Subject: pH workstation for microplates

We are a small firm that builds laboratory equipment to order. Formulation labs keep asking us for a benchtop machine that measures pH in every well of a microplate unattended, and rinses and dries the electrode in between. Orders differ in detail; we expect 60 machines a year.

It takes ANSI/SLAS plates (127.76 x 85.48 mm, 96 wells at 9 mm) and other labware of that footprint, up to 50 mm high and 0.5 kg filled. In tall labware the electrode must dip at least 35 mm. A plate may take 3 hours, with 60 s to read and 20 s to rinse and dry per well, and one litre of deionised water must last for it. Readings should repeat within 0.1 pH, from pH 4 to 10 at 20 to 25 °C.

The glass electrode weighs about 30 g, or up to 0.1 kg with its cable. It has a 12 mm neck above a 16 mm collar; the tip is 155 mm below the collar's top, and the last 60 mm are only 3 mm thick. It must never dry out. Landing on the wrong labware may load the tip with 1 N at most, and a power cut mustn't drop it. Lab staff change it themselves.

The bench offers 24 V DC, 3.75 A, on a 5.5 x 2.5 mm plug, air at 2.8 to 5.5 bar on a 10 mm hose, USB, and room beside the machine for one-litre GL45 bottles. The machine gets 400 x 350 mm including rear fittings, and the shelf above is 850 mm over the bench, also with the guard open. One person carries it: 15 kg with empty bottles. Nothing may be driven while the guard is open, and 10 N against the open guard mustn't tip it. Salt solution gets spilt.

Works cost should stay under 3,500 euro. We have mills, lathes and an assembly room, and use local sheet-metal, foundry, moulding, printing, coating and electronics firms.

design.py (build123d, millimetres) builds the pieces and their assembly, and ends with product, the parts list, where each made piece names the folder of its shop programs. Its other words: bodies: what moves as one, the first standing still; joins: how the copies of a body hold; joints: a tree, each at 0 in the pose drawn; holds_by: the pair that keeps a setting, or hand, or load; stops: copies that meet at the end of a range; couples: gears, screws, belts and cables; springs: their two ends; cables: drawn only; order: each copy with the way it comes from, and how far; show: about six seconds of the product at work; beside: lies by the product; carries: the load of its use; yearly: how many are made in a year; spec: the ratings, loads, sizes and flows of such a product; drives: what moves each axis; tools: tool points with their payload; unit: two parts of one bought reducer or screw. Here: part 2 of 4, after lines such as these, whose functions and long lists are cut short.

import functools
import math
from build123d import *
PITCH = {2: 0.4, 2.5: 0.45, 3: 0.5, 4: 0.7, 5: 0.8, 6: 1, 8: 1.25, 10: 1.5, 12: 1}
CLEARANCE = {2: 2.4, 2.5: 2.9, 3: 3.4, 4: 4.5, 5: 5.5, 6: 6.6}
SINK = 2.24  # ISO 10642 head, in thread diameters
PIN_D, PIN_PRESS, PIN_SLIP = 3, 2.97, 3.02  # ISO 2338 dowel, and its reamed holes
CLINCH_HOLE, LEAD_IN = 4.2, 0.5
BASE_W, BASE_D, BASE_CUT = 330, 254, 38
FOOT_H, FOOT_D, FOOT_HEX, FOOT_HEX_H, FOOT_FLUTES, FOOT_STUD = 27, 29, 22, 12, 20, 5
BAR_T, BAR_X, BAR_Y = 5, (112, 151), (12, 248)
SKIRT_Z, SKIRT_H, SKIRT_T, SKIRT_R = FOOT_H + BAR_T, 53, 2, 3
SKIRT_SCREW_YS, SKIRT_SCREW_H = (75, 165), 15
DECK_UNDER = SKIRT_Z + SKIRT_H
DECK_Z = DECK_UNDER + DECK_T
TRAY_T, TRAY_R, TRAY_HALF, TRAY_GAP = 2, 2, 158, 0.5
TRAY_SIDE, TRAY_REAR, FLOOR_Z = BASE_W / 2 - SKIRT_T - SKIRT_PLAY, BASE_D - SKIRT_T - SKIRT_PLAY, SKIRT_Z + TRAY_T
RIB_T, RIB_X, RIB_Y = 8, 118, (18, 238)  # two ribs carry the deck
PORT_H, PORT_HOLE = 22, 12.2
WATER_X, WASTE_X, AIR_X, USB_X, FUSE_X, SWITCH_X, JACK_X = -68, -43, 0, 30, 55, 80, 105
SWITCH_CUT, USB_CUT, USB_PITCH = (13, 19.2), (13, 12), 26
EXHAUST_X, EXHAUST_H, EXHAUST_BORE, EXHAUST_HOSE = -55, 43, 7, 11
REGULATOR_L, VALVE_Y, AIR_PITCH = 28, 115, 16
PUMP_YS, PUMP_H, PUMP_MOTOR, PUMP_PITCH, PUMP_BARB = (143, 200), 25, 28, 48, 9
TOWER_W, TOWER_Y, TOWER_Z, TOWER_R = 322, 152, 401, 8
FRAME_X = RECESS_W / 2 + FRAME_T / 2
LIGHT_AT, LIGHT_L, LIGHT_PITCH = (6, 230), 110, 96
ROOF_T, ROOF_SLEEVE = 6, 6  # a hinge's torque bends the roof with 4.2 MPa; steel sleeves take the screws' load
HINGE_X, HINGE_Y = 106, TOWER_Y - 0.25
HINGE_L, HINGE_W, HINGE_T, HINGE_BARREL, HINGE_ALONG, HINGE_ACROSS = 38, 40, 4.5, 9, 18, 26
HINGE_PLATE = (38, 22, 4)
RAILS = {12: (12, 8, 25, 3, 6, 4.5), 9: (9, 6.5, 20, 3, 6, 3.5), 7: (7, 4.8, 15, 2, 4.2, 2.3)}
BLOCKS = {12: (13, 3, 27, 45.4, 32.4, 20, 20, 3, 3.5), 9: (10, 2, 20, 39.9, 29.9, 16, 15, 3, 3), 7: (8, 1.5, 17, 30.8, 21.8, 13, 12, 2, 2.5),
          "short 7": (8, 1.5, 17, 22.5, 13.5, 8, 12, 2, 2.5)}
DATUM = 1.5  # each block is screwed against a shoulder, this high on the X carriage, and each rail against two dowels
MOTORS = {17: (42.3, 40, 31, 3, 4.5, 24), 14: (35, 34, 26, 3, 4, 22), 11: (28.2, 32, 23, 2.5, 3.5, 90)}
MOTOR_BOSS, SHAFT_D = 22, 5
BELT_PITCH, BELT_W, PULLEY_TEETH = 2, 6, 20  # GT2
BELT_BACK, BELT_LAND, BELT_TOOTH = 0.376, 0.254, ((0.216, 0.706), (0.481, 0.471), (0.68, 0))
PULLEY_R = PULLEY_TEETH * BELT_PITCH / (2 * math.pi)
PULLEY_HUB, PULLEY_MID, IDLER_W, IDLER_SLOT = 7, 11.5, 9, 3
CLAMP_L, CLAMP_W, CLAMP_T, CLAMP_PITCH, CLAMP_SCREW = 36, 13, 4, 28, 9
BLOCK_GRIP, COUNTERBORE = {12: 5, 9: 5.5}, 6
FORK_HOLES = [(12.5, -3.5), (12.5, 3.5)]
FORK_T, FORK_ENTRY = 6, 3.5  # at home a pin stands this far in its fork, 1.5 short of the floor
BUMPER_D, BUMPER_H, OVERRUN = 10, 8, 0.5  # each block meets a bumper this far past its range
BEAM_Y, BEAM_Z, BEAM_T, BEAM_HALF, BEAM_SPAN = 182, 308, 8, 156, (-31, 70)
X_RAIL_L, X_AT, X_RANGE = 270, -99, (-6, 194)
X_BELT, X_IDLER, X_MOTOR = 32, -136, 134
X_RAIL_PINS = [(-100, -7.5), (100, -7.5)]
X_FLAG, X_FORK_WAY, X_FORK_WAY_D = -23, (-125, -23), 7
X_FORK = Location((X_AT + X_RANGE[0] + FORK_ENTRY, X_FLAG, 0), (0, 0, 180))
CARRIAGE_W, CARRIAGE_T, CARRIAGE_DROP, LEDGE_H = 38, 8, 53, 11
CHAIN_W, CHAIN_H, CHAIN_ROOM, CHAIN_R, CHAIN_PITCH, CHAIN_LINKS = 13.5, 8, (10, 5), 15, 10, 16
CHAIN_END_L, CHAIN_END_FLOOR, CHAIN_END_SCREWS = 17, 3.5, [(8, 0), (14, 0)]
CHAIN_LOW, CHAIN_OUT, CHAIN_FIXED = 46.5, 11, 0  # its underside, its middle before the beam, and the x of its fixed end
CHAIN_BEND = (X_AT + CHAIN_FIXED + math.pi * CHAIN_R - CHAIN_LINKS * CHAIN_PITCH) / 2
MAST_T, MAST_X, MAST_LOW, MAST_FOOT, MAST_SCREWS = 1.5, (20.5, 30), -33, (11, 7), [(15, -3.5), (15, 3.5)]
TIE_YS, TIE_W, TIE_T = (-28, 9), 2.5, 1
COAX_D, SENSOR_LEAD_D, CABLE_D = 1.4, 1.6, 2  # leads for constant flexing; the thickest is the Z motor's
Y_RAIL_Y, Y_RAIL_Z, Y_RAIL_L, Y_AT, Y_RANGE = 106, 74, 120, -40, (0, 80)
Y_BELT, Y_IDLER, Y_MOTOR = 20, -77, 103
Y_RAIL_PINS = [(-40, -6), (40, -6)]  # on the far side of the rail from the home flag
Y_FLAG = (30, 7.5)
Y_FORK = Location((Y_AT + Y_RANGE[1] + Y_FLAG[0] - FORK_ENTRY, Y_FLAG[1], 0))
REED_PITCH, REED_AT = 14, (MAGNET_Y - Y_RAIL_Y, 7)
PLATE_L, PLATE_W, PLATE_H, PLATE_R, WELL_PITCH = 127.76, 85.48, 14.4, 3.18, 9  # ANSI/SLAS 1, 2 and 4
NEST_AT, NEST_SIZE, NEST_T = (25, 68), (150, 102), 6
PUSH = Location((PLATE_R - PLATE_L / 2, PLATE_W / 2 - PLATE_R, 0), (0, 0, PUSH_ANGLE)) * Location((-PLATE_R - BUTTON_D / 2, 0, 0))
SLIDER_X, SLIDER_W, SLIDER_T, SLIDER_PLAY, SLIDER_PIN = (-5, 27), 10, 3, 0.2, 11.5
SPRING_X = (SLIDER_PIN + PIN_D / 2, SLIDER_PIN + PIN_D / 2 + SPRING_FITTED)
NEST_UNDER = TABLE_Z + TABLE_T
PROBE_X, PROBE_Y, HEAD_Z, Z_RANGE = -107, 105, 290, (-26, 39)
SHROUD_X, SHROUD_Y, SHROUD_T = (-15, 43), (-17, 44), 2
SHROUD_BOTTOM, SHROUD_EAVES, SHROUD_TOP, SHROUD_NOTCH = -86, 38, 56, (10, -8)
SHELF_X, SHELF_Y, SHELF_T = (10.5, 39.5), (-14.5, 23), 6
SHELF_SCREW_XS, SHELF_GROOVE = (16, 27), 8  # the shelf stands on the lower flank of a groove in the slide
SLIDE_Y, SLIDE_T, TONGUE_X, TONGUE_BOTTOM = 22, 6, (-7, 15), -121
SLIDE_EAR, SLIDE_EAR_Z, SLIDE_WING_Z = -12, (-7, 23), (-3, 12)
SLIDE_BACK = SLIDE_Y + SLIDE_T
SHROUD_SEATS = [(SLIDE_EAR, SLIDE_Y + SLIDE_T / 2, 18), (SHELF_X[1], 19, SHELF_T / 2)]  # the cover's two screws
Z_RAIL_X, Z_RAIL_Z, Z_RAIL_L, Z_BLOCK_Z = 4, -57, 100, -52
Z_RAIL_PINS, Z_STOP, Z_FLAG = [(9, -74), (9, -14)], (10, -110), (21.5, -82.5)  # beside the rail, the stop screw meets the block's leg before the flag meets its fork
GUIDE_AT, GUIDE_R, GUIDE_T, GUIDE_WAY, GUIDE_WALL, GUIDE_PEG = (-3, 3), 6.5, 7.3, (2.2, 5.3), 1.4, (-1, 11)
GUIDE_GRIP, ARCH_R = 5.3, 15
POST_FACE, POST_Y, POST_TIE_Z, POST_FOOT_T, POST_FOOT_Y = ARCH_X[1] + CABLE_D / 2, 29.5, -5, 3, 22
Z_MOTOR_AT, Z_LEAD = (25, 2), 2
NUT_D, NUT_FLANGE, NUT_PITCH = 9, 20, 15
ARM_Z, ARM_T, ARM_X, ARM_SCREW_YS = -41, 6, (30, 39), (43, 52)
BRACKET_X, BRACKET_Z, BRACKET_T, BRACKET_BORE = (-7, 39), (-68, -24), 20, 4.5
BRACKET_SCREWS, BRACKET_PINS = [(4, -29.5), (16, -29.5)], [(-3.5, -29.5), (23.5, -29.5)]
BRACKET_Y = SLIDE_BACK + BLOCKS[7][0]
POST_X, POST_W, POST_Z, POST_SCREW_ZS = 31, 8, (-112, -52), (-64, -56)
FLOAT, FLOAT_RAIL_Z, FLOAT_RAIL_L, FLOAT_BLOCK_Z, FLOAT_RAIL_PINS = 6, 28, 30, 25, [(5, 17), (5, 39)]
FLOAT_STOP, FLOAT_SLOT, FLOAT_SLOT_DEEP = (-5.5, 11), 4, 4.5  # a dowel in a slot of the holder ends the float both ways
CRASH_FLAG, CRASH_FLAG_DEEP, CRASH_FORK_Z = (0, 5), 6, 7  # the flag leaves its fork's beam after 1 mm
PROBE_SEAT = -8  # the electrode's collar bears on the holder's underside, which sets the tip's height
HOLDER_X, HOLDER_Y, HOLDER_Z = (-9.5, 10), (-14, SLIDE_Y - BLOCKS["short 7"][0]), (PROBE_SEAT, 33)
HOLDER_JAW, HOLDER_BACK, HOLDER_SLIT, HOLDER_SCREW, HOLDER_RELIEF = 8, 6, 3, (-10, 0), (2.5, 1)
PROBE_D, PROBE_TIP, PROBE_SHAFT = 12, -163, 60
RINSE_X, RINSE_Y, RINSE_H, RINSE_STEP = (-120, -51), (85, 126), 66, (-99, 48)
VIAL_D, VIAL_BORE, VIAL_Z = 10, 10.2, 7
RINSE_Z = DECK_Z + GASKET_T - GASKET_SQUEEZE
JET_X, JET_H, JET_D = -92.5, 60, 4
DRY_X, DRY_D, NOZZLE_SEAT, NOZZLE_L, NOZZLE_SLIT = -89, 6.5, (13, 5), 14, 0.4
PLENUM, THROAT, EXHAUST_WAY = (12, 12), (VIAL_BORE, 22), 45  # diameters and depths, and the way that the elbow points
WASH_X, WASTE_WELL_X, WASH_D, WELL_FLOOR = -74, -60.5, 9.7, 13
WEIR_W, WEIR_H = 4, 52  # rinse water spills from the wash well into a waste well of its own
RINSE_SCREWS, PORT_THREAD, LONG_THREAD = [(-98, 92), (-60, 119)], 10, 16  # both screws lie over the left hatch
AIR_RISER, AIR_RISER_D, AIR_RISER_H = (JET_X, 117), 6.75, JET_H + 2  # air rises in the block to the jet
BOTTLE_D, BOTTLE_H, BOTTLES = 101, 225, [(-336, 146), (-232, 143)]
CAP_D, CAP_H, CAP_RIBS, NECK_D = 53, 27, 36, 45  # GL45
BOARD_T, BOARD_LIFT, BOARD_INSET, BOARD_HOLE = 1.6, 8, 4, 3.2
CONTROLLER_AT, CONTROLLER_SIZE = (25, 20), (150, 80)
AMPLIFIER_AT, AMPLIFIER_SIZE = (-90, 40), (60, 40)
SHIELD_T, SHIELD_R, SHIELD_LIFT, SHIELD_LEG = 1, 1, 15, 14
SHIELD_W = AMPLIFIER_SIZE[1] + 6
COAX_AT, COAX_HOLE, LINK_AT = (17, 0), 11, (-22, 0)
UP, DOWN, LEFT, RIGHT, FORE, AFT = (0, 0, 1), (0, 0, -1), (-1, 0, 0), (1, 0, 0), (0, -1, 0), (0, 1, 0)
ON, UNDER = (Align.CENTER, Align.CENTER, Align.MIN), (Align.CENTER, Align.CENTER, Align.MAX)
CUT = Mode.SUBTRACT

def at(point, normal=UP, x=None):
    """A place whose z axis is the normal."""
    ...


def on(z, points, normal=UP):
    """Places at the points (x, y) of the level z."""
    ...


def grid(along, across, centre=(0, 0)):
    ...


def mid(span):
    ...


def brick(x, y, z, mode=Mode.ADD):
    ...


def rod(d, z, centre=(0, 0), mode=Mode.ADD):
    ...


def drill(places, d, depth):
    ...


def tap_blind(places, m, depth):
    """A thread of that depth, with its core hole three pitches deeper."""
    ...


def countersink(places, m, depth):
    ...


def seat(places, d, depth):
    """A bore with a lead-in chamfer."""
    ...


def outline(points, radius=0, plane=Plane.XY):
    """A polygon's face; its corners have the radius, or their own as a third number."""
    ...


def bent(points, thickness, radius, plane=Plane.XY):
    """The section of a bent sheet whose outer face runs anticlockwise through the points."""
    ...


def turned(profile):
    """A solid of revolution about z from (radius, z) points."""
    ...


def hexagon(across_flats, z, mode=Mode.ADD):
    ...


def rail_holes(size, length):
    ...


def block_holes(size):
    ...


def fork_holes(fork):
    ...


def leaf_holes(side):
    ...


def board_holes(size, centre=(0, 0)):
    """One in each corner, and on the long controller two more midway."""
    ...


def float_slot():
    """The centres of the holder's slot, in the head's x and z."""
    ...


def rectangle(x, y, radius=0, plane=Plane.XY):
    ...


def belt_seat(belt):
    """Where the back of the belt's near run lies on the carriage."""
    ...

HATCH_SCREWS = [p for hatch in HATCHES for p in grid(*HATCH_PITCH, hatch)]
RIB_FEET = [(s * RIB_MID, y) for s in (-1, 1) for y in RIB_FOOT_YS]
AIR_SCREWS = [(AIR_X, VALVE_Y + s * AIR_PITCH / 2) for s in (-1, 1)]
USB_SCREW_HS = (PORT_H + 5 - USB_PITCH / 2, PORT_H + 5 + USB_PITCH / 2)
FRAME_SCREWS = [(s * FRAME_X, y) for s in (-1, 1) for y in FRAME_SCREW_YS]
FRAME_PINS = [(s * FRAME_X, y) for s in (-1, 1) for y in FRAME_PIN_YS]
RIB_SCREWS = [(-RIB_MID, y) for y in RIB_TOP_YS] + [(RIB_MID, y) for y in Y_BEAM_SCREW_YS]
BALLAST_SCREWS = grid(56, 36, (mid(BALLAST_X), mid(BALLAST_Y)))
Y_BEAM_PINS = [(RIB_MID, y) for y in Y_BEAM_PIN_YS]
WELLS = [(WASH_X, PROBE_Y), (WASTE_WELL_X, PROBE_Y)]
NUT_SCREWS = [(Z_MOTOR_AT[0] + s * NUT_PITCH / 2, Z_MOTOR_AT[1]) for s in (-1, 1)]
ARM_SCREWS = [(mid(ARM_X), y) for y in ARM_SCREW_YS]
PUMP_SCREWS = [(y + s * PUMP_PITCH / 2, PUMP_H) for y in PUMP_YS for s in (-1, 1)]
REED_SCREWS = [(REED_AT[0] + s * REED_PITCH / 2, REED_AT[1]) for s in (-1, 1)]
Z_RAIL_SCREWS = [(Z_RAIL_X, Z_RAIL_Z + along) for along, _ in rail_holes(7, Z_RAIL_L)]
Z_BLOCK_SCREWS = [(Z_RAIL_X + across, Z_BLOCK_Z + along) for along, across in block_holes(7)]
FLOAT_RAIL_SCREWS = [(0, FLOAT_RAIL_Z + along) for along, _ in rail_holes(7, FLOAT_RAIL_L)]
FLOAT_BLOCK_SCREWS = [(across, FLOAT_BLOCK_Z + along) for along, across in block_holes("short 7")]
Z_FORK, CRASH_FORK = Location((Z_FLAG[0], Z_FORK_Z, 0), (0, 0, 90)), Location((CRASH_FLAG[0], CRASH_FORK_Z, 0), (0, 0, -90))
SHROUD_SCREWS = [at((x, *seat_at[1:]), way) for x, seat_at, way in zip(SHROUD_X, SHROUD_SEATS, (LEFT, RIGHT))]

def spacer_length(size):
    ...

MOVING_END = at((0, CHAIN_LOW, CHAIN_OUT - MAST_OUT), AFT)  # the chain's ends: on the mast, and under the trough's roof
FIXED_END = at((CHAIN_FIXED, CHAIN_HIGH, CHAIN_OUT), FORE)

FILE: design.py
def make_hinge_plate():  # spreads the hinge screws' load under the roof
    with BuildPart() as plate:
        with BuildSketch():
            RectangleRounded(*HINGE_PLATE[:2], 3)
        extrude(amount=HINGE_PLATE[2])
        drill(on(HINGE_PLATE[2], [(s * HINGE_ALONG / 2, 0) for s in (-1, 1)]), CLEARANCE[4], HINGE_PLATE[2])
    return plate.part


def make_board_shield():  # z = 0 lies on the spacers
    half, leg = SHIELD_W / 2, SHIELD_T - SHIELD_LEG
    with BuildPart() as shield:
        extrude(bent([(half, leg), (half, SHIELD_T), (-half, SHIELD_T), (-half, leg)], SHIELD_T, SHIELD_R, Plane.YZ.offset(-AMPLIFIER_SIZE[0] / 2)), AMPLIFIER_SIZE[0])
        drill(on(SHIELD_T, board_holes(AMPLIFIER_SIZE)), CLEARANCE[3], SHIELD_T)
        drill(on(SHIELD_T, [COAX_AT]), COAX_HOLE, SHIELD_T)
    return shield.part


def bare_board(size):
    with BuildPart() as board:
        Box(*size, BOARD_T, align=ON)
        drill(on(BOARD_T, board_holes(size)), BOARD_HOLE, BOARD_T)
    return board.part


def make_controller_board():
    return bare_board(CONTROLLER_SIZE)


def make_ph_board():
    return bare_board(AMPLIFIER_SIZE)


# ================================================================ made pieces: head
def make_z_bracket():  # fixed to the X carriage; x and y are the head's x and z, z = 0 is its front face
    left, right, low, high = *BRACKET_X, *BRACKET_Z
    with BuildPart() as bracket:
        extrude(outline([(left, low), (right, low), (right, ARM_Z), (ARM_X[0] - 0.5, ARM_Z), (ARM_X[0] - 0.5, high), (left, high)]), -BRACKET_T)
        brick((left, Z_RAIL_X - BLOCKS[7][2] / 2), (low, ARM_Z - 1), (0, DATUM))  # the block's shoulder
        drill(on(0, Z_BLOCK_SCREWS), CLEARANCE[2], BRACKET_T)
        drill(on(-BRACKET_T, Z_BLOCK_SCREWS, DOWN), BRACKET_BORE, BRACKET_T - 6)
        tap_blind(on(0, fork_holes(Z_FORK)), 3, 6)
        tap_blind(on(-BRACKET_T, BRACKET_SCREWS, DOWN), 4, 9)
        seat(on(-BRACKET_T, BRACKET_PINS, DOWN), PIN_SLIP, 8)
        tap_blind(on(-BRACKET_T, [(POST_X, z) for z in POST_SCREW_ZS], DOWN), 3, 7)
        tap_blind([at((x, ARM_Z, BRACKET_Y - y), AFT) for x, y in ARM_SCREWS], 3, 7)
    return bracket.part


def make_nut_arm():  # holds the lead nut still while the head moves
    (x, y), reach = Z_MOTOR_AT, NUT_FLANGE / 2 + 1
    with BuildPart() as arm:
        extrude(outline([(x - reach, y - reach), (ARM_X[1], y - reach), (ARM_X[1], BRACKET_Y + BRACKET_T), (ARM_X[0], BRACKET_Y + BRACKET_T),
                         (ARM_X[0], y + reach, 5), (x - reach, y + reach)], 1.5), ARM_T)
        seat(on(ARM_T, [Z_MOTOR_AT]), NUT_D + 0.1, ARM_T)
        drill(on(ARM_T, NUT_SCREWS), 2.5, ARM_T)
        drill(on(ARM_T, [(mid(ARM_X), POST_FOOT_Y)]), 3, ARM_T)
        drill(on(ARM_T, ARM_SCREWS), CLEARANCE[3], ARM_T)
    return arm.part


def make_z_slide():  # x and y are the head's x and z, z = 0 is its front face; the Z rail lies on its back, and the float's rail in front
    (left, right), (low, high), (heel, shoulder) = TONGUE_X, SLIDE_WING_Z, SLIDE_EAR_Z
    ear, wing, top, neck = Z_FLAG[0] + 4, SHELF_X[1] - 0.5, FLOAT_RAIL_Z + FLOAT_RAIL_L / 2, FLOAT_RAIL_PINS[0][0] + 4
    with BuildPart() as slide:
        extrude(outline([(left, TONGUE_BOTTOM, 2), (right, TONGUE_BOTTOM, 2), (right, Z_FLAG[1] - 3.5, 3.5), (ear, Z_FLAG[1] - 3.5), (ear, Z_FLAG[1] + 3.5),
                         (right, Z_FLAG[1] + 3.5, 3.5), (right, low, 3.5), (wing, low), (wing, high), (neck, high, 3.5), (neck, top), (left, top, 6),
                         (left, shoulder, 3.5), (SLIDE_EAR, shoulder), (SLIDE_EAR, heel), (left, heel, 3.5)], 1), -SLIDE_T)
        with BuildSketch():
            with Locations((mid(SHELF_X), SHELF_GROOVE / 2)):
                SlotCenterToCenter(SHELF_X[1] - SHELF_X[0], SHELF_GROOVE)
        extrude(amount=SLIDE_Y - SHELF_Y[1], mode=CUT)
        drill(on(0, Z_RAIL_SCREWS + FLOAT_RAIL_SCREWS), 2, SLIDE_T)
        drill(on(0, [Z_STOP, GUIDE_AT] + fork_holes(CRASH_FORK)), 3, SLIDE_T)
        drill(on(0, Z_RAIL_PINS + FLOAT_RAIL_PINS + [Z_FLAG, FLOAT_STOP]), PIN_PRESS, SLIDE_T)
        drill(on(0, [GUIDE_PEG] + [(x, SHELF_T / 2) for x in SHELF_SCREW_XS]), CLEARANCE[3], SLIDE_T)
        tap_blind([at((SLIDE_EAR, SHROUD_SEATS[0][2], -SLIDE_T / 2), LEFT)], 3, 6)
    return slide.part


def make_motor_shelf():
    with BuildPart() as shelf:
        extrude(outline([(SHELF_X[0], SHELF_Y[0]), (SHELF_X[1], SHELF_Y[0]), (SHELF_X[1], SHELF_Y[1]), (SHELF_X[0], SHELF_Y[1])], 1), SHELF_T)
        seat(on(SHELF_T, [Z_MOTOR_AT]), MOTOR_BOSS + 0.1, SHELF_T)
        drill(on(SHELF_T, grid(MOTORS[11][2], MOTORS[11][2], Z_MOTOR_AT)), CLEARANCE[2.5], SHELF_T)
        tap_blind([at((x, SHELF_Y[1], SHELF_T / 2), AFT) for x in SHELF_SCREW_XS], 3, 6)
        tap_blind([at(SHROUD_SEATS[1], RIGHT)], 3, 5.5)
    return shelf.part


def holder_plan(top=HOLDER_Z[1]):
    """Seen from the front, up to that level."""
    return rectangle(HOLDER_X, (HOLDER_Z[0], top), plane=Plane.XZ)


def make_electrode_holder():  # a slit collar on the float's block
    (left, right), (front, back), bottom = HOLDER_X, HOLDER_Y, HOLDER_Z[0]
    behind = lambda points: [at((x, back, z), AFT) for x, z in points]
    with BuildPart() as holder:
        extrude(Location((0, back, 0)) * holder_plan(HOLDER_JAW), back - front)
        extrude(Location((0, back, 0)) * holder_plan(), HOLDER_BACK)
        brick((BLOCKS["short 7"][2] / 2, right), (back, back + DATUM), HOLDER_Z)  # the block's shoulder
        brick(HOLDER_X, (back - HOLDER_RELIEF[1], back + DATUM), (bottom, HOLDER_RELIEF[0]), CUT)  # clears the fork's screws
        seat(on(bottom, [(0, 0)], DOWN), PROBE_D, HOLDER_JAW - bottom)
        brick((-HOLDER_SLIT / 2, HOLDER_SLIT / 2), (front, 0), HOLDER_Z, CUT)
        drill(behind(FLOAT_BLOCK_SCREWS), CLEARANCE[2], HOLDER_BACK)
        drill(behind([CRASH_FLAG]), PIN_PRESS, CRASH_FLAG_DEEP)
        with BuildSketch(Plane.XZ.offset(-back)):
            upper, lower = map(Vector, float_slot())
            SlotCenterPoint((upper + lower) / 2, upper, FLOAT_SLOT)
        extrude(amount=FLOAT_SLOT_DEEP, mode=CUT)
        cross = [at((left, *HOLDER_SCREW), LEFT)]
        drill(cross, 3, right - left)
        drill(cross, CLEARANCE[3], -left)
    return holder.part


def make_cable_guide():  # x and y are the head's x and z, z = 0 lies on the slide's back, which shuts the leads into the U
    (x, y), (wide, deep) = GUIDE_AT, GUIDE_WAY
    inner, outer, top = GUIDE_R - wide / 2, GUIDE_R + wide / 2, GUIDE_PEG[1] + 4
    with BuildPart() as guide:
        rod(2 * (outer + GUIDE_WALL), (-GUIDE_T, 0), GUIDE_AT)
        extrude(rectangle((x - outer - GUIDE_WALL, x + inner), (y, top), 1), -GUIDE_T)
        with BuildSketch():
            with Locations(GUIDE_AT):
                Circle(outer)
                Rectangle(2 * outer, top, align=(Align.CENTER, Align.MIN))
                Circle(inner, mode=CUT)
                Rectangle(2 * inner, top, align=(Align.CENTER, Align.MIN), mode=CUT)
        extrude(amount=-deep, mode=CUT)
        brick((x + inner, x + 2 * outer), (y + 1, top), (-GUIDE_T, 0), CUT)  # the leads leave freely toward their arch
        rod(PIN_D, (0, 3), GUIDE_PEG)
        drill(on(0, [GUIDE_AT]), CLEARANCE[3], GUIDE_T)
        drill(on(-GUIDE_T, [GUIDE_AT], DOWN), COUNTERBORE + 0.5, GUIDE_T - GUIDE_GRIP)
    return guide.part


def make_cable_post():  # stands on the nut arm; the leads are tied to its blade, which has the mast's section
    foot, blade_y = ARM_Z + ARM_T, (POST_Y, POST_Y + MAST_X[1] - MAST_X[0])
    with BuildPart() as post:
        brick(ARM_X, (POST_FOOT_Y - 5, POST_Y + 7), (foot, foot + POST_FOOT_T))
        brick((ARM_X[0] - 2, ARM_X[0] - 0.2), (POST_FOOT_Y - 1, POST_FOOT_Y + 5), (foot - 3, foot + POST_FOOT_T))  # a lip against the arm's edge clocks it
        brick((ARM_X[0] - 2, ARM_X[0]), (POST_FOOT_Y - 1, POST_FOOT_Y + 5), (foot, foot + POST_FOOT_T))
        brick((POST_FACE + 1, ARM_X[1]), (POST_Y, POST_Y + 7), (foot, POST_TIE_Z - 3))
        brick((POST_FACE, POST_FACE + MAST_T), blade_y, (POST_TIE_Z - 7, POST_TIE_Z + 6))
        brick((POST_FACE, ARM_X[1]), blade_y, (POST_TIE_Z + 3, POST_TIE_Z + 6))
        drill(on(foot + POST_FOOT_T, [(mid(ARM_X), POST_FOOT_Y)]), CLEARANCE[3], POST_FOOT_T)
    return post.part


def make_head_cover():
    (left, right), (front, back), (notch_x, notch_z) = SHROUD_X, SHROUD_Y, SHROUD_NOTCH
    rise = SHROUD_TOP - SHROUD_EAVES
    arch = ((right - left) ** 2 / 4 + rise ** 2) / (2 * rise)
    with BuildPart() as cover:
        with BuildSketch(Plane.XZ.offset(-back)):
            with BuildLine():
                Polyline((left, SHROUD_EAVES), (left, notch_z), (notch_x, notch_z), (notch_x, SHROUD_BOTTOM), (right, SHROUD_BOTTOM), (right, SHROUD_EAVES))
                ThreePointArc((right, SHROUD_EAVES), (mid(SHROUD_X), SHROUD_TOP), (left, SHROUD_EAVES))
            make_face()
        extrude(amount=back - front)
        fillet([e for e in cover.edges().filter_by(Axis.Y) if abs(e.center().Z - SHROUD_EAVES) < 0.1], 6)
        with BuildSketch(Plane.XZ.offset(-back)):  # open at the back and below
            with Locations((mid(SHROUD_X), SHROUD_TOP - arch)):
                Circle(arch - SHROUD_T)
            with Locations((mid(SHROUD_X), SHROUD_TOP - arch)):
                Rectangle(2 * arch, 200, align=(Align.CENTER, Align.MAX))
            with Locations((mid(SHROUD_X), 0)):
                Rectangle(right - left - 2 * SHROUD_T, 400, mode=Mode.INTERSECT)
        extrude(amount=back - front - SHROUD_T, mode=CUT)
        brick((notch_x, notch_x + SHROUD_T), (front, SLIDE_Y - 1), (SHROUD_BOTTOM, notch_z - 1))  # drip wall beside the electrode
        for wall, (x, y, z) in zip(SHROUD_X, SHROUD_SEATS):  # pads that bear on slide and shelf
            brick(sorted((wall, x)), (y - 5, y + 5), (z - 5, z + 5))
        countersink(SHROUD_SCREWS, 3, right - SHELF_X[1])
    return cover.part


def make_rinse_block():  # z = 0 stands on its gasket
    (left, right), (step_x, step_h) = RINSE_X, RINSE_STEP
    dryer = [(DRY_X, PROBE_Y)]
    with BuildPart() as block:
        extrude(rectangle(RINSE_X, RINSE_Y, 1), RINSE_H)
        brick((left, step_x), RINSE_Y, (step_h, RINSE_H), CUT)
        seat(on(step_h, [(PROBE_X, PROBE_Y)]), VIAL_BORE, step_h - VIAL_Z)
        seat(on(RINSE_H, dryer), *NOZZLE_SEAT)
        drill(on(RINSE_H, dryer), *PLENUM)
        drill(on(RINSE_H, dryer), *THROAT)
        drill(on(0, dryer, DOWN), 10, LONG_THREAD + 2)
        drill(on(0, dryer, DOWN), 10 - PITCH[10], RINSE_H - THROAT[1])
        drill(on(RINSE_H, WELLS), WASH_D, RINSE_H - WELL_FLOOR)
        with Locations((*WELLS[0], RINSE_H)):
            Cone(WASH_D / 2, WASH_D / 2 + 2, 2, align=UNDER, mode=CUT)  # flared mouth
        brick((WASH_X, WASTE_WELL_X), (PROBE_Y - WEIR_W / 2, PROBE_Y + WEIR_W / 2), (WEIR_H, RINSE_H), CUT)
        drill(on(0, WELLS, DOWN), 5, PORT_THREAD + 1.5)
        drill(on(0, WELLS, DOWN), 5 - PITCH[5], WELL_FLOOR)
        tap_blind(on(0, RINSE_SCREWS, DOWN), 4, 11)
        drill(on(0, [AIR_RISER], DOWN), 8, LONG_THREAD + 2)
        drill(on(0, [AIR_RISER], DOWN), AIR_RISER_D, AIR_RISER_H)
        jet = [at((JET_X, RINSE_Y[0], JET_H), FORE)]  # drilled through the nozzle's plenum to the riser, and plugged in front
        drill(jet, 5, PORT_THREAD + 1)
        drill(jet, 5 - PITCH[5], PORT_THREAD + 3.5)
        drill(jet, JET_D, AIR_RISER[1] - RINSE_Y[0])
    return block.part


def nozzle_profile():
    """From the bore at the lower end, round the neck and the head, which is 0.08 tight in the block, to the flared mouth on z = 0."""
    bore, neck, head, under = DRY_D / 2, THROAT[0] / 2 - NOZZLE_SLIT, NOZZLE_SEAT[0] / 2 + 0.04, -NOZZLE_SEAT[1]
    return [(bore, -NOZZLE_L), (neck, -NOZZLE_L), (neck, under), (head - 0.2, under), (head, under + 0.7), (head, 0), (bore + 1.5, 0), (bore, -1.5)]


def make_air_nozzle():
    return turned(nozzle_profile())


# ================================================================ bought pieces: motion
def rail_section(size, play):
    w, h = RAILS[size][0] / 2 + play, RAILS[size][1]
    waist = w - RAILS[size][0] / 12
    side = [(w, -play), (w, 0.45 * h), (waist, 0.58 * h), (waist, 0.68 * h), (w, 0.8 * h), (w, h + play)]
    return outline(side + [(-x, y) for x, y in side[::-1]], plane=Plane.YZ)


def make_rail(size, length):
    _, height, _, screw, head, sink = RAILS[size]
    with BuildPart() as rail:
        extrude(rail_section(size, 0), length / 2, both=True)
        drill(on(height, rail_holes(size, length)), screw + 0.5, height)
        drill(on(height, rail_holes(size, length)), head, sink)
    return rail.part


def make_rail_block(size, kind=None):
    top, gap, width, length, steel, _, _, thread, deep = BLOCKS[kind or size]
    with BuildPart() as block:
        brick((-steel / 2, steel / 2), (-width / 2, width / 2), (gap, top))
        brick((-length / 2, length / 2), (0.3 - width / 2, width / 2 - 0.3), (gap, top - 0.4))  # end caps and wipers
        extrude(rail_section(size, 0.05), length, both=True, mode=CUT)
        drill(on(top, block_holes(kind or size)), thread, deep)
    return block.part


def motor_body(frame, z):
    half, cut = MOTORS[frame][0] / 2, MOTORS[frame][0] / 10
    corners = [(half, half - cut), (half - cut, half), (cut - half, half), (-half, half - cut)]
    extrude(outline(corners + [(-x, -y) for x, y in corners], plane=Plane.XY.offset(z[0])), z[1] - z[0])


def make_motor_case(frame):  # flange on z = 0, socket toward -y
    side, length, square, thread, deep, _ = MOTORS[frame]
    with BuildPart() as case:
        motor_body(frame, (-7, 0))
        motor_body(frame, (-length, 8 - length))
        rod(side - 8, (-length, 0))
        rod(MOTOR_BOSS, (0, 2))
        brick((-6, 6), (-side / 2 - 3, 0), (1 - length, 7 - length))
        drill(on(2, [(0, 0)]), SHAFT_D + 0.1, length)
        drill(on(0, grid(square, square)), thread, deep)
    return case.part


def make_motor_stator(frame):
    side, length = MOTORS[frame][:2]
    with BuildPart() as stator:
        motor_body(frame, (8 - length, -7))
        rod(side - 8, (-length, 0), mode=CUT)
    return stator.part


def make_motor_shaft(frame, flat=15):  # without a flat it is the Z motor's lead screw
    length, reach = MOTORS[frame][1], MOTORS[frame][5]
    with BuildPart() as shaft:
        rod(SHAFT_D, (2.1 - length, reach))
        chamfer(shaft.edges().sort_by(Axis.Z)[-1], 0.3)
        if flat:
            brick((-SHAFT_D, SHAFT_D), (SHAFT_D / 2 - 0.5, SHAFT_D), (reach - flat, reach), CUT)
    return shaft.part


def make_lead_nut():  # its flange lies on z = 0
    with BuildPart() as nut:
        rod(NUT_FLANGE, (0, 3))
        rod(NUT_D, (-9, 0))
        rod(SHAFT_D, (-9, 3), mode=CUT)
        drill(on(3, [(s * NUT_PITCH / 2, 0) for s in (-1, 1)]), CLEARANCE[2.5], 3)
    return nut.part


def toothed_wheel(middle, face, flange):
    """Twenty GT2 grooves between two flanges, about the level middle."""
    with BuildSketch(Plane.XY.offset(middle)) as teeth:
        Circle(PULLEY_R - BELT_LAND)
        with PolarLocations(PULLEY_R - BELT_LAND, PULLEY_TEETH):
            Polygon((0.2, 0.75), (-0.5, 0.52), (-0.78, 0.24), (-0.78, -0.24), (-0.5, -0.52), (0.2, -0.75), align=None, mode=CUT)
    extrude(teeth.sketch, face / 2, both=True)
    rod(16, (middle - face / 2 - flange, middle - face / 2))
    rod(16, (middle + face / 2, middle + face / 2 + flange))


def make_pulley():
    with BuildPart() as pulley:
        rod(16, (0, PULLEY_HUB))
        toothed_wheel(PULLEY_MID, 7, 1)
        rod(SHAFT_D, (0, 16), mode=CUT)
        drill([at((0, 8, PULLEY_HUB / 2), AFT)], 3, 8)
    return pulley.part


def make_idler_wheel():
    with BuildPart() as wheel:
        toothed_wheel(IDLER_W / 2, 7, 0.75)
        rod(8.1, (0, IDLER_W), mode=CUT)
    return wheel.part


def make_idler_race():
    return turned([(2.55, 0), (4, 0), (4, IDLER_W), (2.55, IDLER_W)])


def make_belt(centres):  # round the idler at the origin and the pulley at x = centres
    def spot(s, out):
        half, r = centres + math.pi * PULLEY_R, PULLEY_R + out
        back, s = divmod(s, half)
        x, y = (s, r) if s < centres else (centres + r * math.sin((s - centres) / PULLEY_R), r * math.cos((s - centres) / PULLEY_R))
        return (centres - x, -y, 0) if back else (x, y, 0)

    flank = [(-u, deep) for u, deep in BELT_TOOTH[::-1]] + list(BELT_TOOTH)
    inside = [spot((k + 0.5) * BELT_PITCH + u, -BELT_LAND - deep) for k in range(2 * centres // BELT_PITCH + PULLEY_TEETH) for u, deep in flank]
    with BuildSketch() as back:
        with Locations((centres / 2, 0)):
            SlotCenterToCenter(centres, 2 * (PULLEY_R + BELT_BACK))
    with BuildPart() as belt:
        extrude(Face(back.wire(), [Wire.make_polygon(inside)]), BELT_W, dir=UP)
    return belt.part


def make_bumper(height=BUMPER_H):
    return turned([(0, -6), (2, -6), (2, 0), (BUMPER_D / 2, 0), (BUMPER_D / 2, height), (0, height)])


def make_cable_chain():  # as it lies with the head parked, its bend's centre at the origin; its links are one solid
    lower, upper, bend = X_AT - CHAIN_BEND, CHAIN_FIXED - CHAIN_BEND, math.pi * CHAIN_R

    def band(height):
        with BuildSketch() as plan:
            Circle(CHAIN_R + height / 2)
            Circle(CHAIN_R - height / 2, mode=CUT)
            Rectangle(4 * CHAIN_R, 4 * CHAIN_R, align=(Align.MIN, Align.CENTER), mode=CUT)
            for length, y in ((lower, -CHAIN_R), (upper, CHAIN_R)):
                with Locations((length / 2, y)):
                    Rectangle(length, height)
        return plan.sketch

    def hinge(s):
        if s < upper:
            return Location((upper - s, CHAIN_R))
        return Location((0, 0, 0), (0, 0, math.degrees((s - upper) / CHAIN_R))) * Location((0, CHAIN_R)) if s < upper + bend else Location((s - upper - bend, -CHAIN_R))

    with BuildPart() as chain:
        extrude(band(CHAIN_H), CHAIN_W / 2, both=True)
        extrude(band(CHAIN_ROOM[1]), CHAIN_ROOM[0] / 2, both=True, mode=CUT)
        with Locations(*(hinge(k * CHAIN_PITCH) for k in range(1, CHAIN_LINKS))):
            Box(CHAIN_PITCH / 2, CHAIN_H + 2, CHAIN_ROOM[0], mode=CUT)  # between the links' crossbars
    return chain.part


def make_chain_end():  # its floor, with two brass nuts, lies on z = 0; the links begin at x = 0
    with BuildPart() as end:
        brick((0, CHAIN_END_L), (-CHAIN_W / 2, CHAIN_W / 2), (0, CHAIN_H))
        brick((0, CHAIN_END_L), (-CHAIN_ROOM[0] / 2, CHAIN_ROOM[0] / 2), (CHAIN_END_FLOOR, CHAIN_H), CUT)
        drill(on(CHAIN_END_FLOOR, CHAIN_END_SCREWS), 3, CHAIN_END_FLOOR)
    return end.part


def make_fork_sensor():  # its mouth is at the origin, and a pin enters toward +x
    with BuildPart() as fork:
        brick((0, 16), (-6.7, 6.7), (0, FORK_T))
        brick((0, 6.5), (-3, 3), (0, FORK_T), CUT)
        drill(on(FORK_T, FORK_HOLES), 3.2, FORK_T)
    return fork.part


def make_labware_sensor():
    with BuildPart() as post:
        brick((-POST_W / 2, POST_W / 2), (-POST_W / 2, POST_W / 2), POST_Z)
        fillet(post.edges().filter_by(Axis.Z), 1.5)
        brick((-2.5, 2.5), (-POST_W, POST_W), (POST_Z[0], POST_Z[0] + 1), CUT)
        drill([at((0, POST_W / 2, z), AFT) for z in POST_SCREW_ZS], 3.2, POST_W)
    return post.part


def make_reed_switch():
    with BuildPart() as reed:
        brick((-11.5, 11.5), (-17, 4), (-6, 0))
        drill(on(0, [(s * REED_PITCH / 2, 0) for s in (-1, 1)]), 3.2, 6)
    return reed.part

def make_hinge_leaf(side, span):  # pin along x, leaf toward side * y; the hood's leaf is tapped
    r = HINGE_BARREL / 2
    with BuildPart() as leaf:
        extrude(outline([(-HINGE_L / 2, side * (r + 0.3)), (HINGE_L / 2, side * (r + 0.3)), (HINGE_L / 2, side * HINGE_W / 2, 3), (-HINGE_L / 2, side * HINGE_W / 2, 3)]), HINGE_T)
        for part in span:
            brick(part, sorted((0, side * (r + 1))), (0, HINGE_T - 0.5))
            with Locations(at((part[0], 0, r), RIGHT)):
                Cylinder(r, part[1] - part[0], align=ON)
        with Locations(at((0, 0, r), RIGHT)):
            Cylinder(2 + 0.03 * (side < 0), HINGE_L, mode=Mode.ADD if side > 0 else CUT)
        (countersink if side > 0 else drill)(on(HINGE_T, leaf_holes(side)), 4, HINGE_T)
    return leaf.part


def make_foot():
    with BuildPart() as foot:
        hexagon(FOOT_HEX, (0, FOOT_HEX_H))
        fillet(foot.edges().filter_by(Axis.Z), 1.5)
        fillet(foot.edges().group_by(Axis.Z)[0], 0.5)
        rod(FOOT_D, (FOOT_HEX_H, FOOT_H))
        with Locations((0, 0, FOOT_HEX_H)):
            with PolarLocations(FOOT_D / 2 + 0.4, FOOT_FLUTES):
                Cylinder(1.3, FOOT_H - FOOT_HEX_H - 2, align=ON, mode=CUT)
        rod(FOOT_STUD, (FOOT_H, FOOT_H + BAR_T + 1))
    return foot.part


# ================================================================ bought pieces: electrode, fluids, electrics
def make_electrode_glass():  # the jacket that holds the reference solution
    r, neck = PROBE_D / 2, PROBE_TIP + PROBE_SHAFT
    return turned([(1.5, neck), (3.75, neck + 4, 3), (3.75, -86), (r, -82, 3), (r, -25), (1.5, -25), (1.5, -58), (3, -60), (3, -79), (1.5, -82)])


def make_electrode_stem():  # the measuring shaft, which runs on up inside the jacket into the cap
    return turned([(0, PROBE_TIP), (1.5, PROBE_TIP, 1.2), (1.5, -82), (3, -79), (3, -60), (1.5, -58), (1.5, -16), (0, -16)])


def make_electrode_cap():
    return turned([(PROBE_D / 2, -37), (7.75, -37, 0.5), (7.75, -13), (0, -13), (0, -16), (1.52, -16), (1.52, -25), (PROBE_D / 2, -25)])


def make_electrode_head():  # its neck is gripped, and its collar seats on the holder; the cable screws on above
    return turned([(0, -13), (8, -13), (8, PROBE_SEAT, 0.5), (PROBE_D / 2, PROBE_SEAT), (PROBE_D / 2, 20), (5, 20), (5, 28), (0, 28)])


def make_electrode_sleeve():  # shuts the filling hole
    return turned([(PROBE_D / 2 - 0.02, -57), (6.8, -57), (6.8, -51), (PROBE_D / 2 - 0.02, -51)])


def make_electrode_plug():
    return turned([(5, 20), (7, 20), (7, 30), (3, 34), (0, 34), (0, 29), (5, 29)])


def make_storage_tube():
    r, height = VIAL_D / 2, RINSE_H - VIAL_Z
    return turned([(0, 0), (r, 0, 1), (r, height), (r - 1, height), (r - 1, 1), (0, 1)])


def make_microplate():  # 96 wells
    with BuildPart() as plate:
        with BuildSketch():
            RectangleRounded(PLATE_L, PLATE_W, PLATE_R)
        extrude(amount=2.5)
        with BuildSketch():
            RectangleRounded(PLATE_L - 4, PLATE_W - 4, 2)
        extrude(amount=PLATE_H)
        with Locations((0, 0, PLATE_H)):
            with GridLocations(WELL_PITCH, WELL_PITCH, 12, 8):
                Cylinder(3.4, 11, align=UNDER, mode=CUT)
    return plate.part


def make_bottle():
    r, wall = BOTTLE_D / 2, 3
    return turned([(0, 0), (r, 0, 12), (r, 146, 45), (20.5, 188, 14), (20.5, 197), (24.5, 198.5, 0.8), (24.5, 200.5, 0.8), (20.5, 202), (20.5, 206),
                   (NECK_D / 2, 207), (NECK_D / 2, BOTTLE_H), (17, BOTTLE_H), (17, 187, 17), (r - wall, 145, 42), (r - wall, 4, 9), (0, 4)])


def make_bottle_cap():  # z = 0 lies on the bottle's lip
    top, low = 5, 5 - CAP_H
    with BuildPart() as cap:
        add(turned([(NECK_D / 2, low), (28, low), (28, low + 6), (CAP_D / 2, low + 7), (CAP_D / 2 - 0.5, top, 2), (0, top), (0, 0), (NECK_D / 2, 0)]))
        with Locations((0, 0, low + 7.5)):
            with PolarLocations(CAP_D / 2 + 0.3, CAP_RIBS):
                Cylinder(1.3, CAP_H, align=ON, mode=CUT)
        drill(on(top, [(0, 0)]), 7, top)
        drill(on(top, [(0, 11)]), 1.5, top)  # vent
    return cap.part


def barb(z, d=4.5, centre=(0, 0)):
    """A hose tail from the level z[0] out to z[1]."""
    rod(d - 1, sorted(z), centre)
    with Locations(at((*centre, z[1]), UP if z[1] < z[0] else DOWN)):
        Cone(d / 2 - 0.5, d / 2, 4, align=ON)


def make_hose_barb():
    with BuildPart() as fitting:
        rod(5, (-PORT_THREAD, 0))
        hexagon(8, (0, 8))
        barb((8, 16))
        rod(2.5, (-PORT_THREAD, 16), mode=CUT)
    return fitting.part


def make_air_fitting():  # its body is round, with a hexagon socket inside
    with BuildPart() as fitting:
        rod(8, (-LONG_THREAD, 0))
        rod(10, (0, 10))
        rod(9, (10, 14))
        rod(4.1, (-LONG_THREAD, 14), mode=CUT)
    return fitting.part


ELBOW_DROP, ELBOW_REACH = 13, 22


def make_exhaust_elbow():  # its spout swivels, and points along x
    spout = at((0, 0, ELBOW_DROP), RIGHT)
    with BuildPart() as elbow:
        rod(10, (-LONG_THREAD, 0))
        rod(12, (0, ELBOW_DROP + 6))
        with Locations(spout):
            Cylinder(EXHAUST_BORE / 2 + 0.75, ELBOW_REACH, align=ON)
            Cylinder(EXHAUST_BORE / 2, ELBOW_REACH, align=ON, mode=CUT)
        rod(EXHAUST_BORE + 0.5, (-LONG_THREAD, ELBOW_DROP + 4), mode=CUT)
    return elbow.part


def make_plug_screw():
    with BuildPart() as plug:
        add(turned([(0, -PORT_THREAD), (2.5, -PORT_THREAD), (2.5, 0), (4, 0), (4, 2.5, 1), (0, 2.5)]))
        brick((-4, 4), (-0.5, 0.5), (1.2, 2.5), CUT)
    return plug.part


def make_pump():  # flange on z = 0, motor below, head and barbs above
    with BuildPart() as pump:
        with BuildSketch():
            SlotCenterToCenter(PUMP_PITCH, 8)
            Circle(18)
        extrude(amount=3)
        rod(34, (3, 22))
        rod(PUMP_MOTOR, (-34, 0))
        for s in (-1, 1):
            barb((22, 30), centre=(0, s * PUMP_BARB))
        drill(on(3, [(s * PUMP_PITCH / 2, 0) for s in (-1, 1)]), CLEARANCE[3], 3)
    return pump.part


def make_filter_regulator():  # screwed on the air inlet, behind the machine: knob up, bowl down, gauge to the left, hose tail to the rear
    middle = 5 + REGULATOR_L / 2
    with BuildPart() as regulator:
        brick((-13, 13), (-13, 13), (5, 5 + REGULATOR_L))
        for way, d, length in ((FORE, 22, 37), (AFT, 20, 35), (LEFT, 23, 25)):
            with Locations(at((0, 0, middle), way)):
                Cylinder(d / 2, length, align=ON)
        barb((5 + REGULATOR_L, 20 + REGULATOR_L), 11)
        rod(6.1, (5, 20 + REGULATOR_L), mode=CUT)
        rod(10, (5, 13), mode=CUT)
    return regulator.part


def make_air_valve():  # on z = 0, with a push-in port at each end and two threads below
    with BuildPart() as valve:
        brick((10, 38), (-11, 11), (6, 28))  # coil
        brick((-10, 10), (-13, 13), (0, 28))
        with Locations(at((0, 0, PORT_H - TRAY_T), AFT)):
            Cylinder(5.5, 42)
            Cylinder(3.05, 42, align=ON, mode=CUT)
            Cylinder(2.05, 42, align=UNDER, mode=CUT)
        drill(on(0, [(0, s * AIR_PITCH / 2) for s in (-1, 1)], DOWN), 3, 6)
    return valve.part


def make_exhaust_outlet():
    with BuildPart() as outlet:
        hexagon(15, (0, 3))
        rod(12, (-8, 0))
        barb((-8, -20), EXHAUST_BORE + 2.5)
        rod(EXHAUST_BORE, (-20, 3), mode=CUT)
    return outlet.part


def make_bulkhead():  # like all round rear fittings: flange on z = 0, M12 x 1 below
    with BuildPart() as fitting:
        hexagon(15, (0, 3))
        rod(12, (-8, 0))
        barb((3, 12))
        barb((-8, -16))
        rod(2.5, (-16, 12), mode=CUT)
    return fitting.part


def make_air_inlet():
    with BuildPart() as inlet:
        hexagon(17, (0, 5))
        rod(12, (-8, 0))
        rod(10, (-16, -8))
        rod(10, (5, 12))
        rod(6.1, (-16, 12), mode=CUT)
    return inlet.part


def make_supply_socket():  # for a 5.5 x 2.5 barrel plug
    return turned([(0, -18), (3, -18), (3, -14), (6, -14), (6, 0), (7, 0), (7, 2), (3.15, 2), (3.15, -8), (1.2, -8), (1.2, 0), (0, 0)])


def make_supply_plug():  # of the mains adapter's lead, drawn in the socket
    return turned([(1.2, -7.5), (2.75, -7.5), (2.75, 2), (5, 2), (5, 22, 3), (3.2, 32), (0, 32), (0, 0.5), (1.2, 0.5)])


def make_fuse_holder():
    return turned([(0, -26), (4.5, -26), (4.5, -10), (6, -10), (6, 0), (7.5, 0), (7.5, 2.5), (5.5, 2.5), (5.5, 7, 1), (0, 7)])


def make_usb_socket():  # USB-B; its ears lie behind the panel, on z = 0
    with BuildPart() as socket:
        brick((-8, 8), (-USB_PITCH / 2 - 4, USB_PITCH / 2 + 4), (-6, 0))
        brick((-8, 8), (-7, 7), (-22, 0))
        brick((-4.2, 4.2), (-3.9, 3.9), (-9, 0), CUT)
        drill(on(0, [(0, s * USB_PITCH / 2) for s in (-1, 1)]), 3, 6)
    return socket.part


def make_rocker_switch():
    with BuildPart() as switch:
        brick((-10.5, 10.5), (-7.5, 7.5), (0, 2))
        brick((-9.5, 9.5), (-6.35, 6.35), (-11, 0))
        brick((-3.9, 3.9), (-2.4, 2.4), (-17, -11))
        extrude(outline([(-8, 2), (8, 2), (8, 5), (0, 3), (-8, 2.5)], plane=Plane.XZ), 5, both=True)
        for s in (-1, 1):  # snap wings
            extrude(outline([(s * 9.5, -TRAY_T), (s * 10.1, -TRAY_T), (s * 9.5, -7)], plane=Plane.XZ), 3, both=True)
    return switch.part


def make_light_bar():
    with BuildPart() as bar:
        extrude(outline([(-6, 0), (-6, -8, 3), (6, -8, 3), (6, 0)], plane=Plane.YZ), LIGHT_L / 2, both=True)
        rod(5.5, (0, 5))  # moulded outlet, which keeps its lead off the ceiling's edge
        ends = on(-8, [(s * LIGHT_PITCH / 2, 0) for s in (-1, 1)], DOWN)
        drill(ends, CLEARANCE[3], 8)
        drill(ends, COUNTERBORE, 2)
    return bar.part


# ================================================================ standard parts
@functools.cache
def standard(name):
    """A standard part by its name in the shop's list, such as ISO4762 M3x8."""
    kind, size = name.split()
    d, length = (*map(float, size.lstrip("M").split("x")), 0)[:2]
    r = d / 2
    shank = [(0, -length), (r - 0.12 * d, -length), (r, 0.12 * d - length)]
    with BuildPart() as part:
        if kind == "ISO4762":
            head = {2: 3.8, 2.5: 4.5, 3: 5.5, 4: 7, 5: 8.5}[d] / 2
            add(turned([*shank, (r, 0), (head, 0), (head, 0.9 * d), (head - 0.08 * d, d), (0, d)]))
            hexagon({2: 1.5, 2.5: 2, 3: 2.5, 4: 3, 5: 4}[d], (0.45 * d, d), CUT)
        elif kind == "ISO7380":
            add(turned([*shank, (r, 0), (0.95 * d, 0), (0.95 * d, 0.08 * d), (0.75 * d, 0.36 * d), (0.42 * d, 0.55 * d), (0, 0.55 * d)]))
            hexagon(r + 0.5, (0.15 * d, d), CUT)
        elif kind == "ISO10642":
            add(turned([*shank, (r, (1 - SINK) * r), (SINK * r, 0), (0, 0)]))
            hexagon(r + 0.5, (-0.44 * d, 0), CUT)
        elif kind == "ISO4026":
            add(turned([*shank, (r, 0), (0, 0)]))
            hexagon(r, (-r, 0), CUT)
        elif kind == "ISO2338":
            add(turned([(0, 0), (r - 0.3, 0), (r, 0.3), (r, length - 0.3), (r - 0.3, length), (0, length)]))
        elif kind == "ISO7089":
            outer, thick = {3: (3.5, 0.5), 5: (5, 1)}[d]
            add(turned([(r + 0.15, 0), (outer, 0), (outer, thick), (r + 0.15, thick)]))
        elif kind == "CLINCH":
            add(turned([(r, -0.9), (CLINCH_HOLE / 2, -0.9), (CLINCH_HOLE / 2, 0), (3.15, 0), (3.15, 1.5), (r, 1.5)]))
        elif kind == "ISO4017":
            add(turned([*shank, (r, 0), (0, 0)]))
            hexagon(8, (0, 3.5))
        elif kind == "ISO7040":
            hexagon(8, (0, 4.7))
            add(turned([(0, 4.7), (3.75, 4.7), (3.2, 6.2), (0, 6.2)]))
            rod(d, (0, 6.2), mode=CUT)
        else:
            hexagon(14, (0, 4))
            rod(d, (0, 4), mode=CUT)
    return part.part


def make_grommet():  # its groove starts at z = 0
    r = COAX_HOLE / 2
    return turned([(3, -1.5), (r + 1, -1.5, 0.6), (r + 1, 0), (r, 0), (r, SHIELD_T), (r + 1, SHIELD_T), (r + 1, SHIELD_T + 1.5, 0.6), (3, SHIELD_T + 1.5)])


def make_cable_tie():  # drawn closed round a mast and its cables
    (left, right), top, half = MAST_X, MAST_T + CABLE_D + 0.1, TIE_W / 2
    with BuildPart() as tie:
        brick((left - TIE_T, right + TIE_T), (-half, half), (-TIE_T, top + TIE_T))
        fillet(tie.edges().filter_by(Axis.Y), TIE_T)
        brick(MAST_X, (-half, half), (0, top), CUT)
        with Locations((mid(MAST_X), 0, 0)):
            Box(5, 4.7, 3.6, align=UNDER)
    return tie.part


def make_hose_end():  # where the blue hose lies on the regulator's tail; the rest of it is among the cables
    return turned([(5, 5), (7.5, 5), (7.5, 20), (5, 20), (5.5, 16), (5, 16)])


def make_hose_clip():  # an ear clip, pinched shut on the air hose
    with BuildPart() as clip:
        rod(16.2, (0, 7))
        brick((-2, 2), (7, 10.5), (0, 7))
        rod(15, (0, 7), mode=CUT)
    return clip.part


def make_hood_magnet():  # lies along the reed switch, as its field must
    with BuildPart() as magnet:
        Box(20, 4, 3, align=ON)
    return magnet.part


def make_spacer(length, bore=3.2, d=6):
    return turned([(bore / 2, 0), (d / 2, 0), (d / 2, length), (bore / 2, length)])


# ================================================================ where things stand
DECK, TRAY, RINSE = Location((0, 0, DECK_Z)), Location((0, 0, SKIRT_Z)), Location((0, 0, RINSE_Z))
X_STAGE = at((0, BEAM_Y, BEAM_Z), FORE)
Y_STAGE = at((RIB_X, Y_RAIL_Y, Y_RAIL_Z), LEFT)
X_CARRIAGE = X_STAGE * Location((X_AT, 0, BLOCKS[12][0]))
Y_CARRIAGE = Y_STAGE * Location((Y_AT, 0, BLOCKS[9][0]))
MAST = X_CARRIAGE * Location((0, 0, CARRIAGE_T))
CHAIN_ENDS = [MAST * MOVING_END, X_STAGE * FIXED_END]
PUMP_RIB = at((-RIB_X - RIB_T, 0, FLOOR_Z), RIGHT)
HEAD = Location((PROBE_X, PROBE_Y, HEAD_Z))
SLIDE = HEAD * at((0, SLIDE_Y, 0), FORE)
BRACKET = HEAD * at((0, BRACKET_Y, 0), FORE)
FLOAT_RAIL = HEAD * at((0, SLIDE_Y, FLOAT_RAIL_Z), FORE, UP)
ARM = HEAD * Location((0, 0, ARM_Z))
Z_RAIL = HEAD * at((Z_RAIL_X, SLIDE_BACK, Z_RAIL_Z), AFT, UP)
POST_TIE = HEAD * at((POST_FACE + MAST_T, POST_Y + MAST_X[1], POST_TIE_Z), LEFT, FORE)
Z_MOTOR = HEAD * at((*Z_MOTOR_AT, SHELF_T), DOWN)
NEST = Location((*NEST_AT, NEST_UNDER))
SLIDER = NEST * PUSH
SPRING = SLIDER * at((SPRING_X[0], 0, (SLIDER_T + SLIDER_PLAY) / 2), RIGHT)
ELBOW = RINSE * Location((DRY_X, PROBE_Y, 0), (0, 0, EXHAUST_WAY)) * at((0, 0, 0), DOWN)
X_MOTOR_AT = X_STAGE * Location((X_MOTOR, X_BELT, -BEAM_T), (0, 0, -90))
Y_MOTOR_AT = Y_STAGE * Location((Y_MOTOR, Y_BELT, -RIB_T), (0, 0, 90))
MESH = Location((0, 0, 0), (0, 0, 180 / PULLEY_TEETH))  # half a tooth, so that pulleys and belts mesh as drawn
PULLEYS = [motor * MESH * Location((0, 0, thick + BLOCKS[size][0] + BELT_W / 2 - PULLEY_MID)) for motor, thick, size in ((X_MOTOR_AT, BEAM_T, 12), (Y_MOTOR_AT, RIB_T, 9))]
IDLER_SEATS = [X_STAGE * Location((X_IDLER, X_BELT, 0)), Y_STAGE * Location((Y_IDLER, Y_BELT, 0))]
IDLERS = [foot * Location((0, 0, spacer_length(size))) * MESH for foot, size in zip(IDLER_SEATS, (12, 9))]
CLAMPS = [carriage * at((0, belt_seat(belt), 0), FORE) for carriage, belt in ((X_CARRIAGE, X_BELT), (Y_CARRIAGE, Y_BELT))]
FORKS = [X_STAGE * X_FORK, Y_STAGE * Y_FORK, BRACKET * Z_FORK, SLIDE * CRASH_FORK]
CONTROLLER = X_STAGE * at((*CONTROLLER_AT, -BEAM_T - BOARD_LIFT), DOWN, LEFT)
AMPLIFIER = X_STAGE * at((*AMPLIFIER_AT, -BEAM_T - BOARD_LIFT), DOWN, LEFT)
PUMPS = [PUMP_RIB * Location((y, PUMP_H, RIB_T)) for y in PUMP_YS]
HINGES = [Location((s * HINGE_X, HINGE_Y, TOWER_Z)) for s in (-1, 1)]
POST = HEAD * Location((POST_X, BRACKET_Y + BRACKET_T + POST_W / 2, 0))
UNDER_ROOF = TOWER_Z - ROOF_T - HINGE_PLATE[2]


def port(x, h=PORT_H, x_way=None):
    """A place on the outer face of the tray's rear flange."""
    return at((x, TRAY_REAR, SKIRT_Z + h), AFT, x_way)


def within(frame, places):
    return [frame * place for place in places]


def rear_screws(heights):
    return [at((s * FRAME_X, BASE_D, z), AFT) for s in (-1, 1) for z in heights]


def skirt_screws(x, way):
    return [at((s * x, y, SKIRT_Z + SKIRT_SCREW_H), (way * s, 0, 0)) for s in (-1, 1) for y in SKIRT_SCREW_YS]


STANDARD = {
    "Frame pin": ("ISO2338 3x10", on(DECK_Z - 5, FRAME_PINS)),
    "Frame screw": ("ISO4762 M4x16", on(DECK_UNDER, FRAME_SCREWS, DOWN)),
    "Rinse block screw": ("ISO4762 M4x16", on(DECK_UNDER, RINSE_SCREWS, DOWN)),
    "Rib screw": ("ISO10642 M4x16", on(DECK_Z, RIB_SCREWS)),
    "Ballast screw": ("ISO10642 M4x16", on(DECK_Z, BALLAST_SCREWS)),
    "Y beam pin": ("ISO2338 3x12", on(DECK_Z, Y_BEAM_PINS, DOWN)),
    "Foot bar screw": ("ISO7380 M4x16", on(FOOT_H, RIB_FEET, DOWN)),
    "Clinch nut": ("CLINCH M3", skirt_screws(TRAY_SIDE - TRAY_T, -1) + on(FLOOR_Z, HATCH_SCREWS)),
    "Hatch screw": ("ISO7380 M3x6", on(SKIRT_Z - TRAY_T, HATCH_SCREWS, DOWN)),
    "Skirt screw": ("ISO7380 M3x6", skirt_screws(BASE_W / 2, 1)),
    "Air part screw": ("ISO7380 M3x6", on(SKIRT_Z, AIR_SCREWS, DOWN)),
    "USB screw": ("ISO7380 M3x6", [port(USB_X, h) for h in USB_SCREW_HS]),
    "Pump screw": ("ISO4762 M3x10", within(PUMP_RIB, on(RIB_T + 3, PUMP_SCREWS))),
    "Rail pin": ("ISO2338 3x6", within(X_STAGE, on(-5, X_RAIL_PINS)) + within(Y_STAGE, on(-5, Y_RAIL_PINS)) + within(SLIDE, on(-1, Z_RAIL_PINS, DOWN) + on(-5, FLOAT_RAIL_PINS))),
    "X rail screw": ("ISO4762 M3x10", within(X_STAGE, on(RAILS[12][1] - RAILS[12][5], rail_holes(12, X_RAIL_L)))),
    "Y rail screw": ("ISO4762 M3x10", within(Y_STAGE, on(RAILS[9][1] - RAILS[9][5], rail_holes(9, Y_RAIL_L)))),
    "Z rail screw": ("ISO4762 M2x6", within(Z_RAIL, on(RAILS[7][1] - RAILS[7][5], rail_holes(7, Z_RAIL_L)))),
    "Float rail screw": ("ISO4762 M2x6", within(FLOAT_RAIL, on(RAILS[7][1] - RAILS[7][5], rail_holes(7, FLOAT_RAIL_L)))),
    "Float block screw": ("ISO4762 M2x8", within(SLIDE, on(BLOCKS["short 7"][0] + HOLDER_BACK, FLOAT_BLOCK_SCREWS))),
    "Float stop pin": ("ISO2338 3x18", within(SLIDE, on(-SLIDE_T, [FLOAT_STOP]))),
    "Crash pin": ("ISO2338 3x12", within(SLIDE, on(BLOCKS["short 7"][0] + CRASH_FLAG_DEEP - 1, [CRASH_FLAG], DOWN))),
    "X block screw": ("ISO4762 M3x8", within(X_CARRIAGE, on(BLOCK_GRIP[12], block_holes(12)))),
    "Y block screw": ("ISO4762 M3x8", within(Y_CARRIAGE, on(BLOCK_GRIP[9], block_holes(9)))),
    "Z block screw": ("ISO4762 M2x8", within(BRACKET, on(-6, Z_BLOCK_SCREWS, DOWN))),
    "X motor screw": ("ISO7380 M3x12", within(X_MOTOR_AT, on(BEAM_T, grid(MOTORS[17][2], MOTORS[17][2])))),
    "Y motor screw": ("ISO7380 M3x12", within(Y_MOTOR_AT, on(RIB_T + 0.5, grid(MOTORS[14][2], MOTORS[14][2])))),
    "Y motor washer": ("ISO7089 M3", within(Y_MOTOR_AT, on(RIB_T, grid(MOTORS[14][2], MOTORS[14][2])))),
    "Z motor screw": ("ISO4762 M2.5x10", within(Z_MOTOR, on(SHELF_T + 1, grid(MOTORS[11][2], MOTORS[11][2])))),
    "Set screw": ("ISO4026 M3x5", [pulley * at((0, SHAFT_D / 2 - 0.5 + 5, PULLEY_HUB / 2), AFT) for pulley in PULLEYS]),
    "Idler screw": ("ISO4017 M5x40", [idler * Location((0, 0, IDLER_W)) for idler in IDLERS]),
    "Idler washer": ("ISO7089 M5", [foot * at((0, 0, -BEAM_T), DOWN) for foot in IDLER_SEATS]),
    "Idler nut": ("ISO7040 M5", [foot * at((0, 0, -BEAM_T - 1), DOWN) for foot in IDLER_SEATS]),
    "Clamp screw": ("ISO7380 M3x10", [p for clamp in CLAMPS for p in within(clamp, on(-CLAMP_T, [(s * CLAMP_PITCH / 2, CLAMP_SCREW) for s in (-1, 1)], DOWN))]),
    "Fork screw": ("ISO7380 M3x10", [p for fork in FORKS for p in within(fork, on(FORK_T, FORK_HOLES))]),
    "Long flag pin": ("ISO2338 3x20", within(X_CARRIAGE, on(CARRIAGE_T, [(0, X_FLAG)], DOWN))),  # flags and dowels are pressed flush, on a flat anvil
    "Y flag pin": ("ISO2338 3x22", within(Y_CARRIAGE, on(CLAMP_W, [Y_FLAG], DOWN))),
    "Short flag pin": ("ISO2338 3x12", [SLIDE * at((*Z_FLAG, 0), DOWN)]),
    "Reed screw": ("ISO7380 M3x12", within(Y_STAGE, on(-RIB_T - 6, REED_SCREWS, DOWN))),
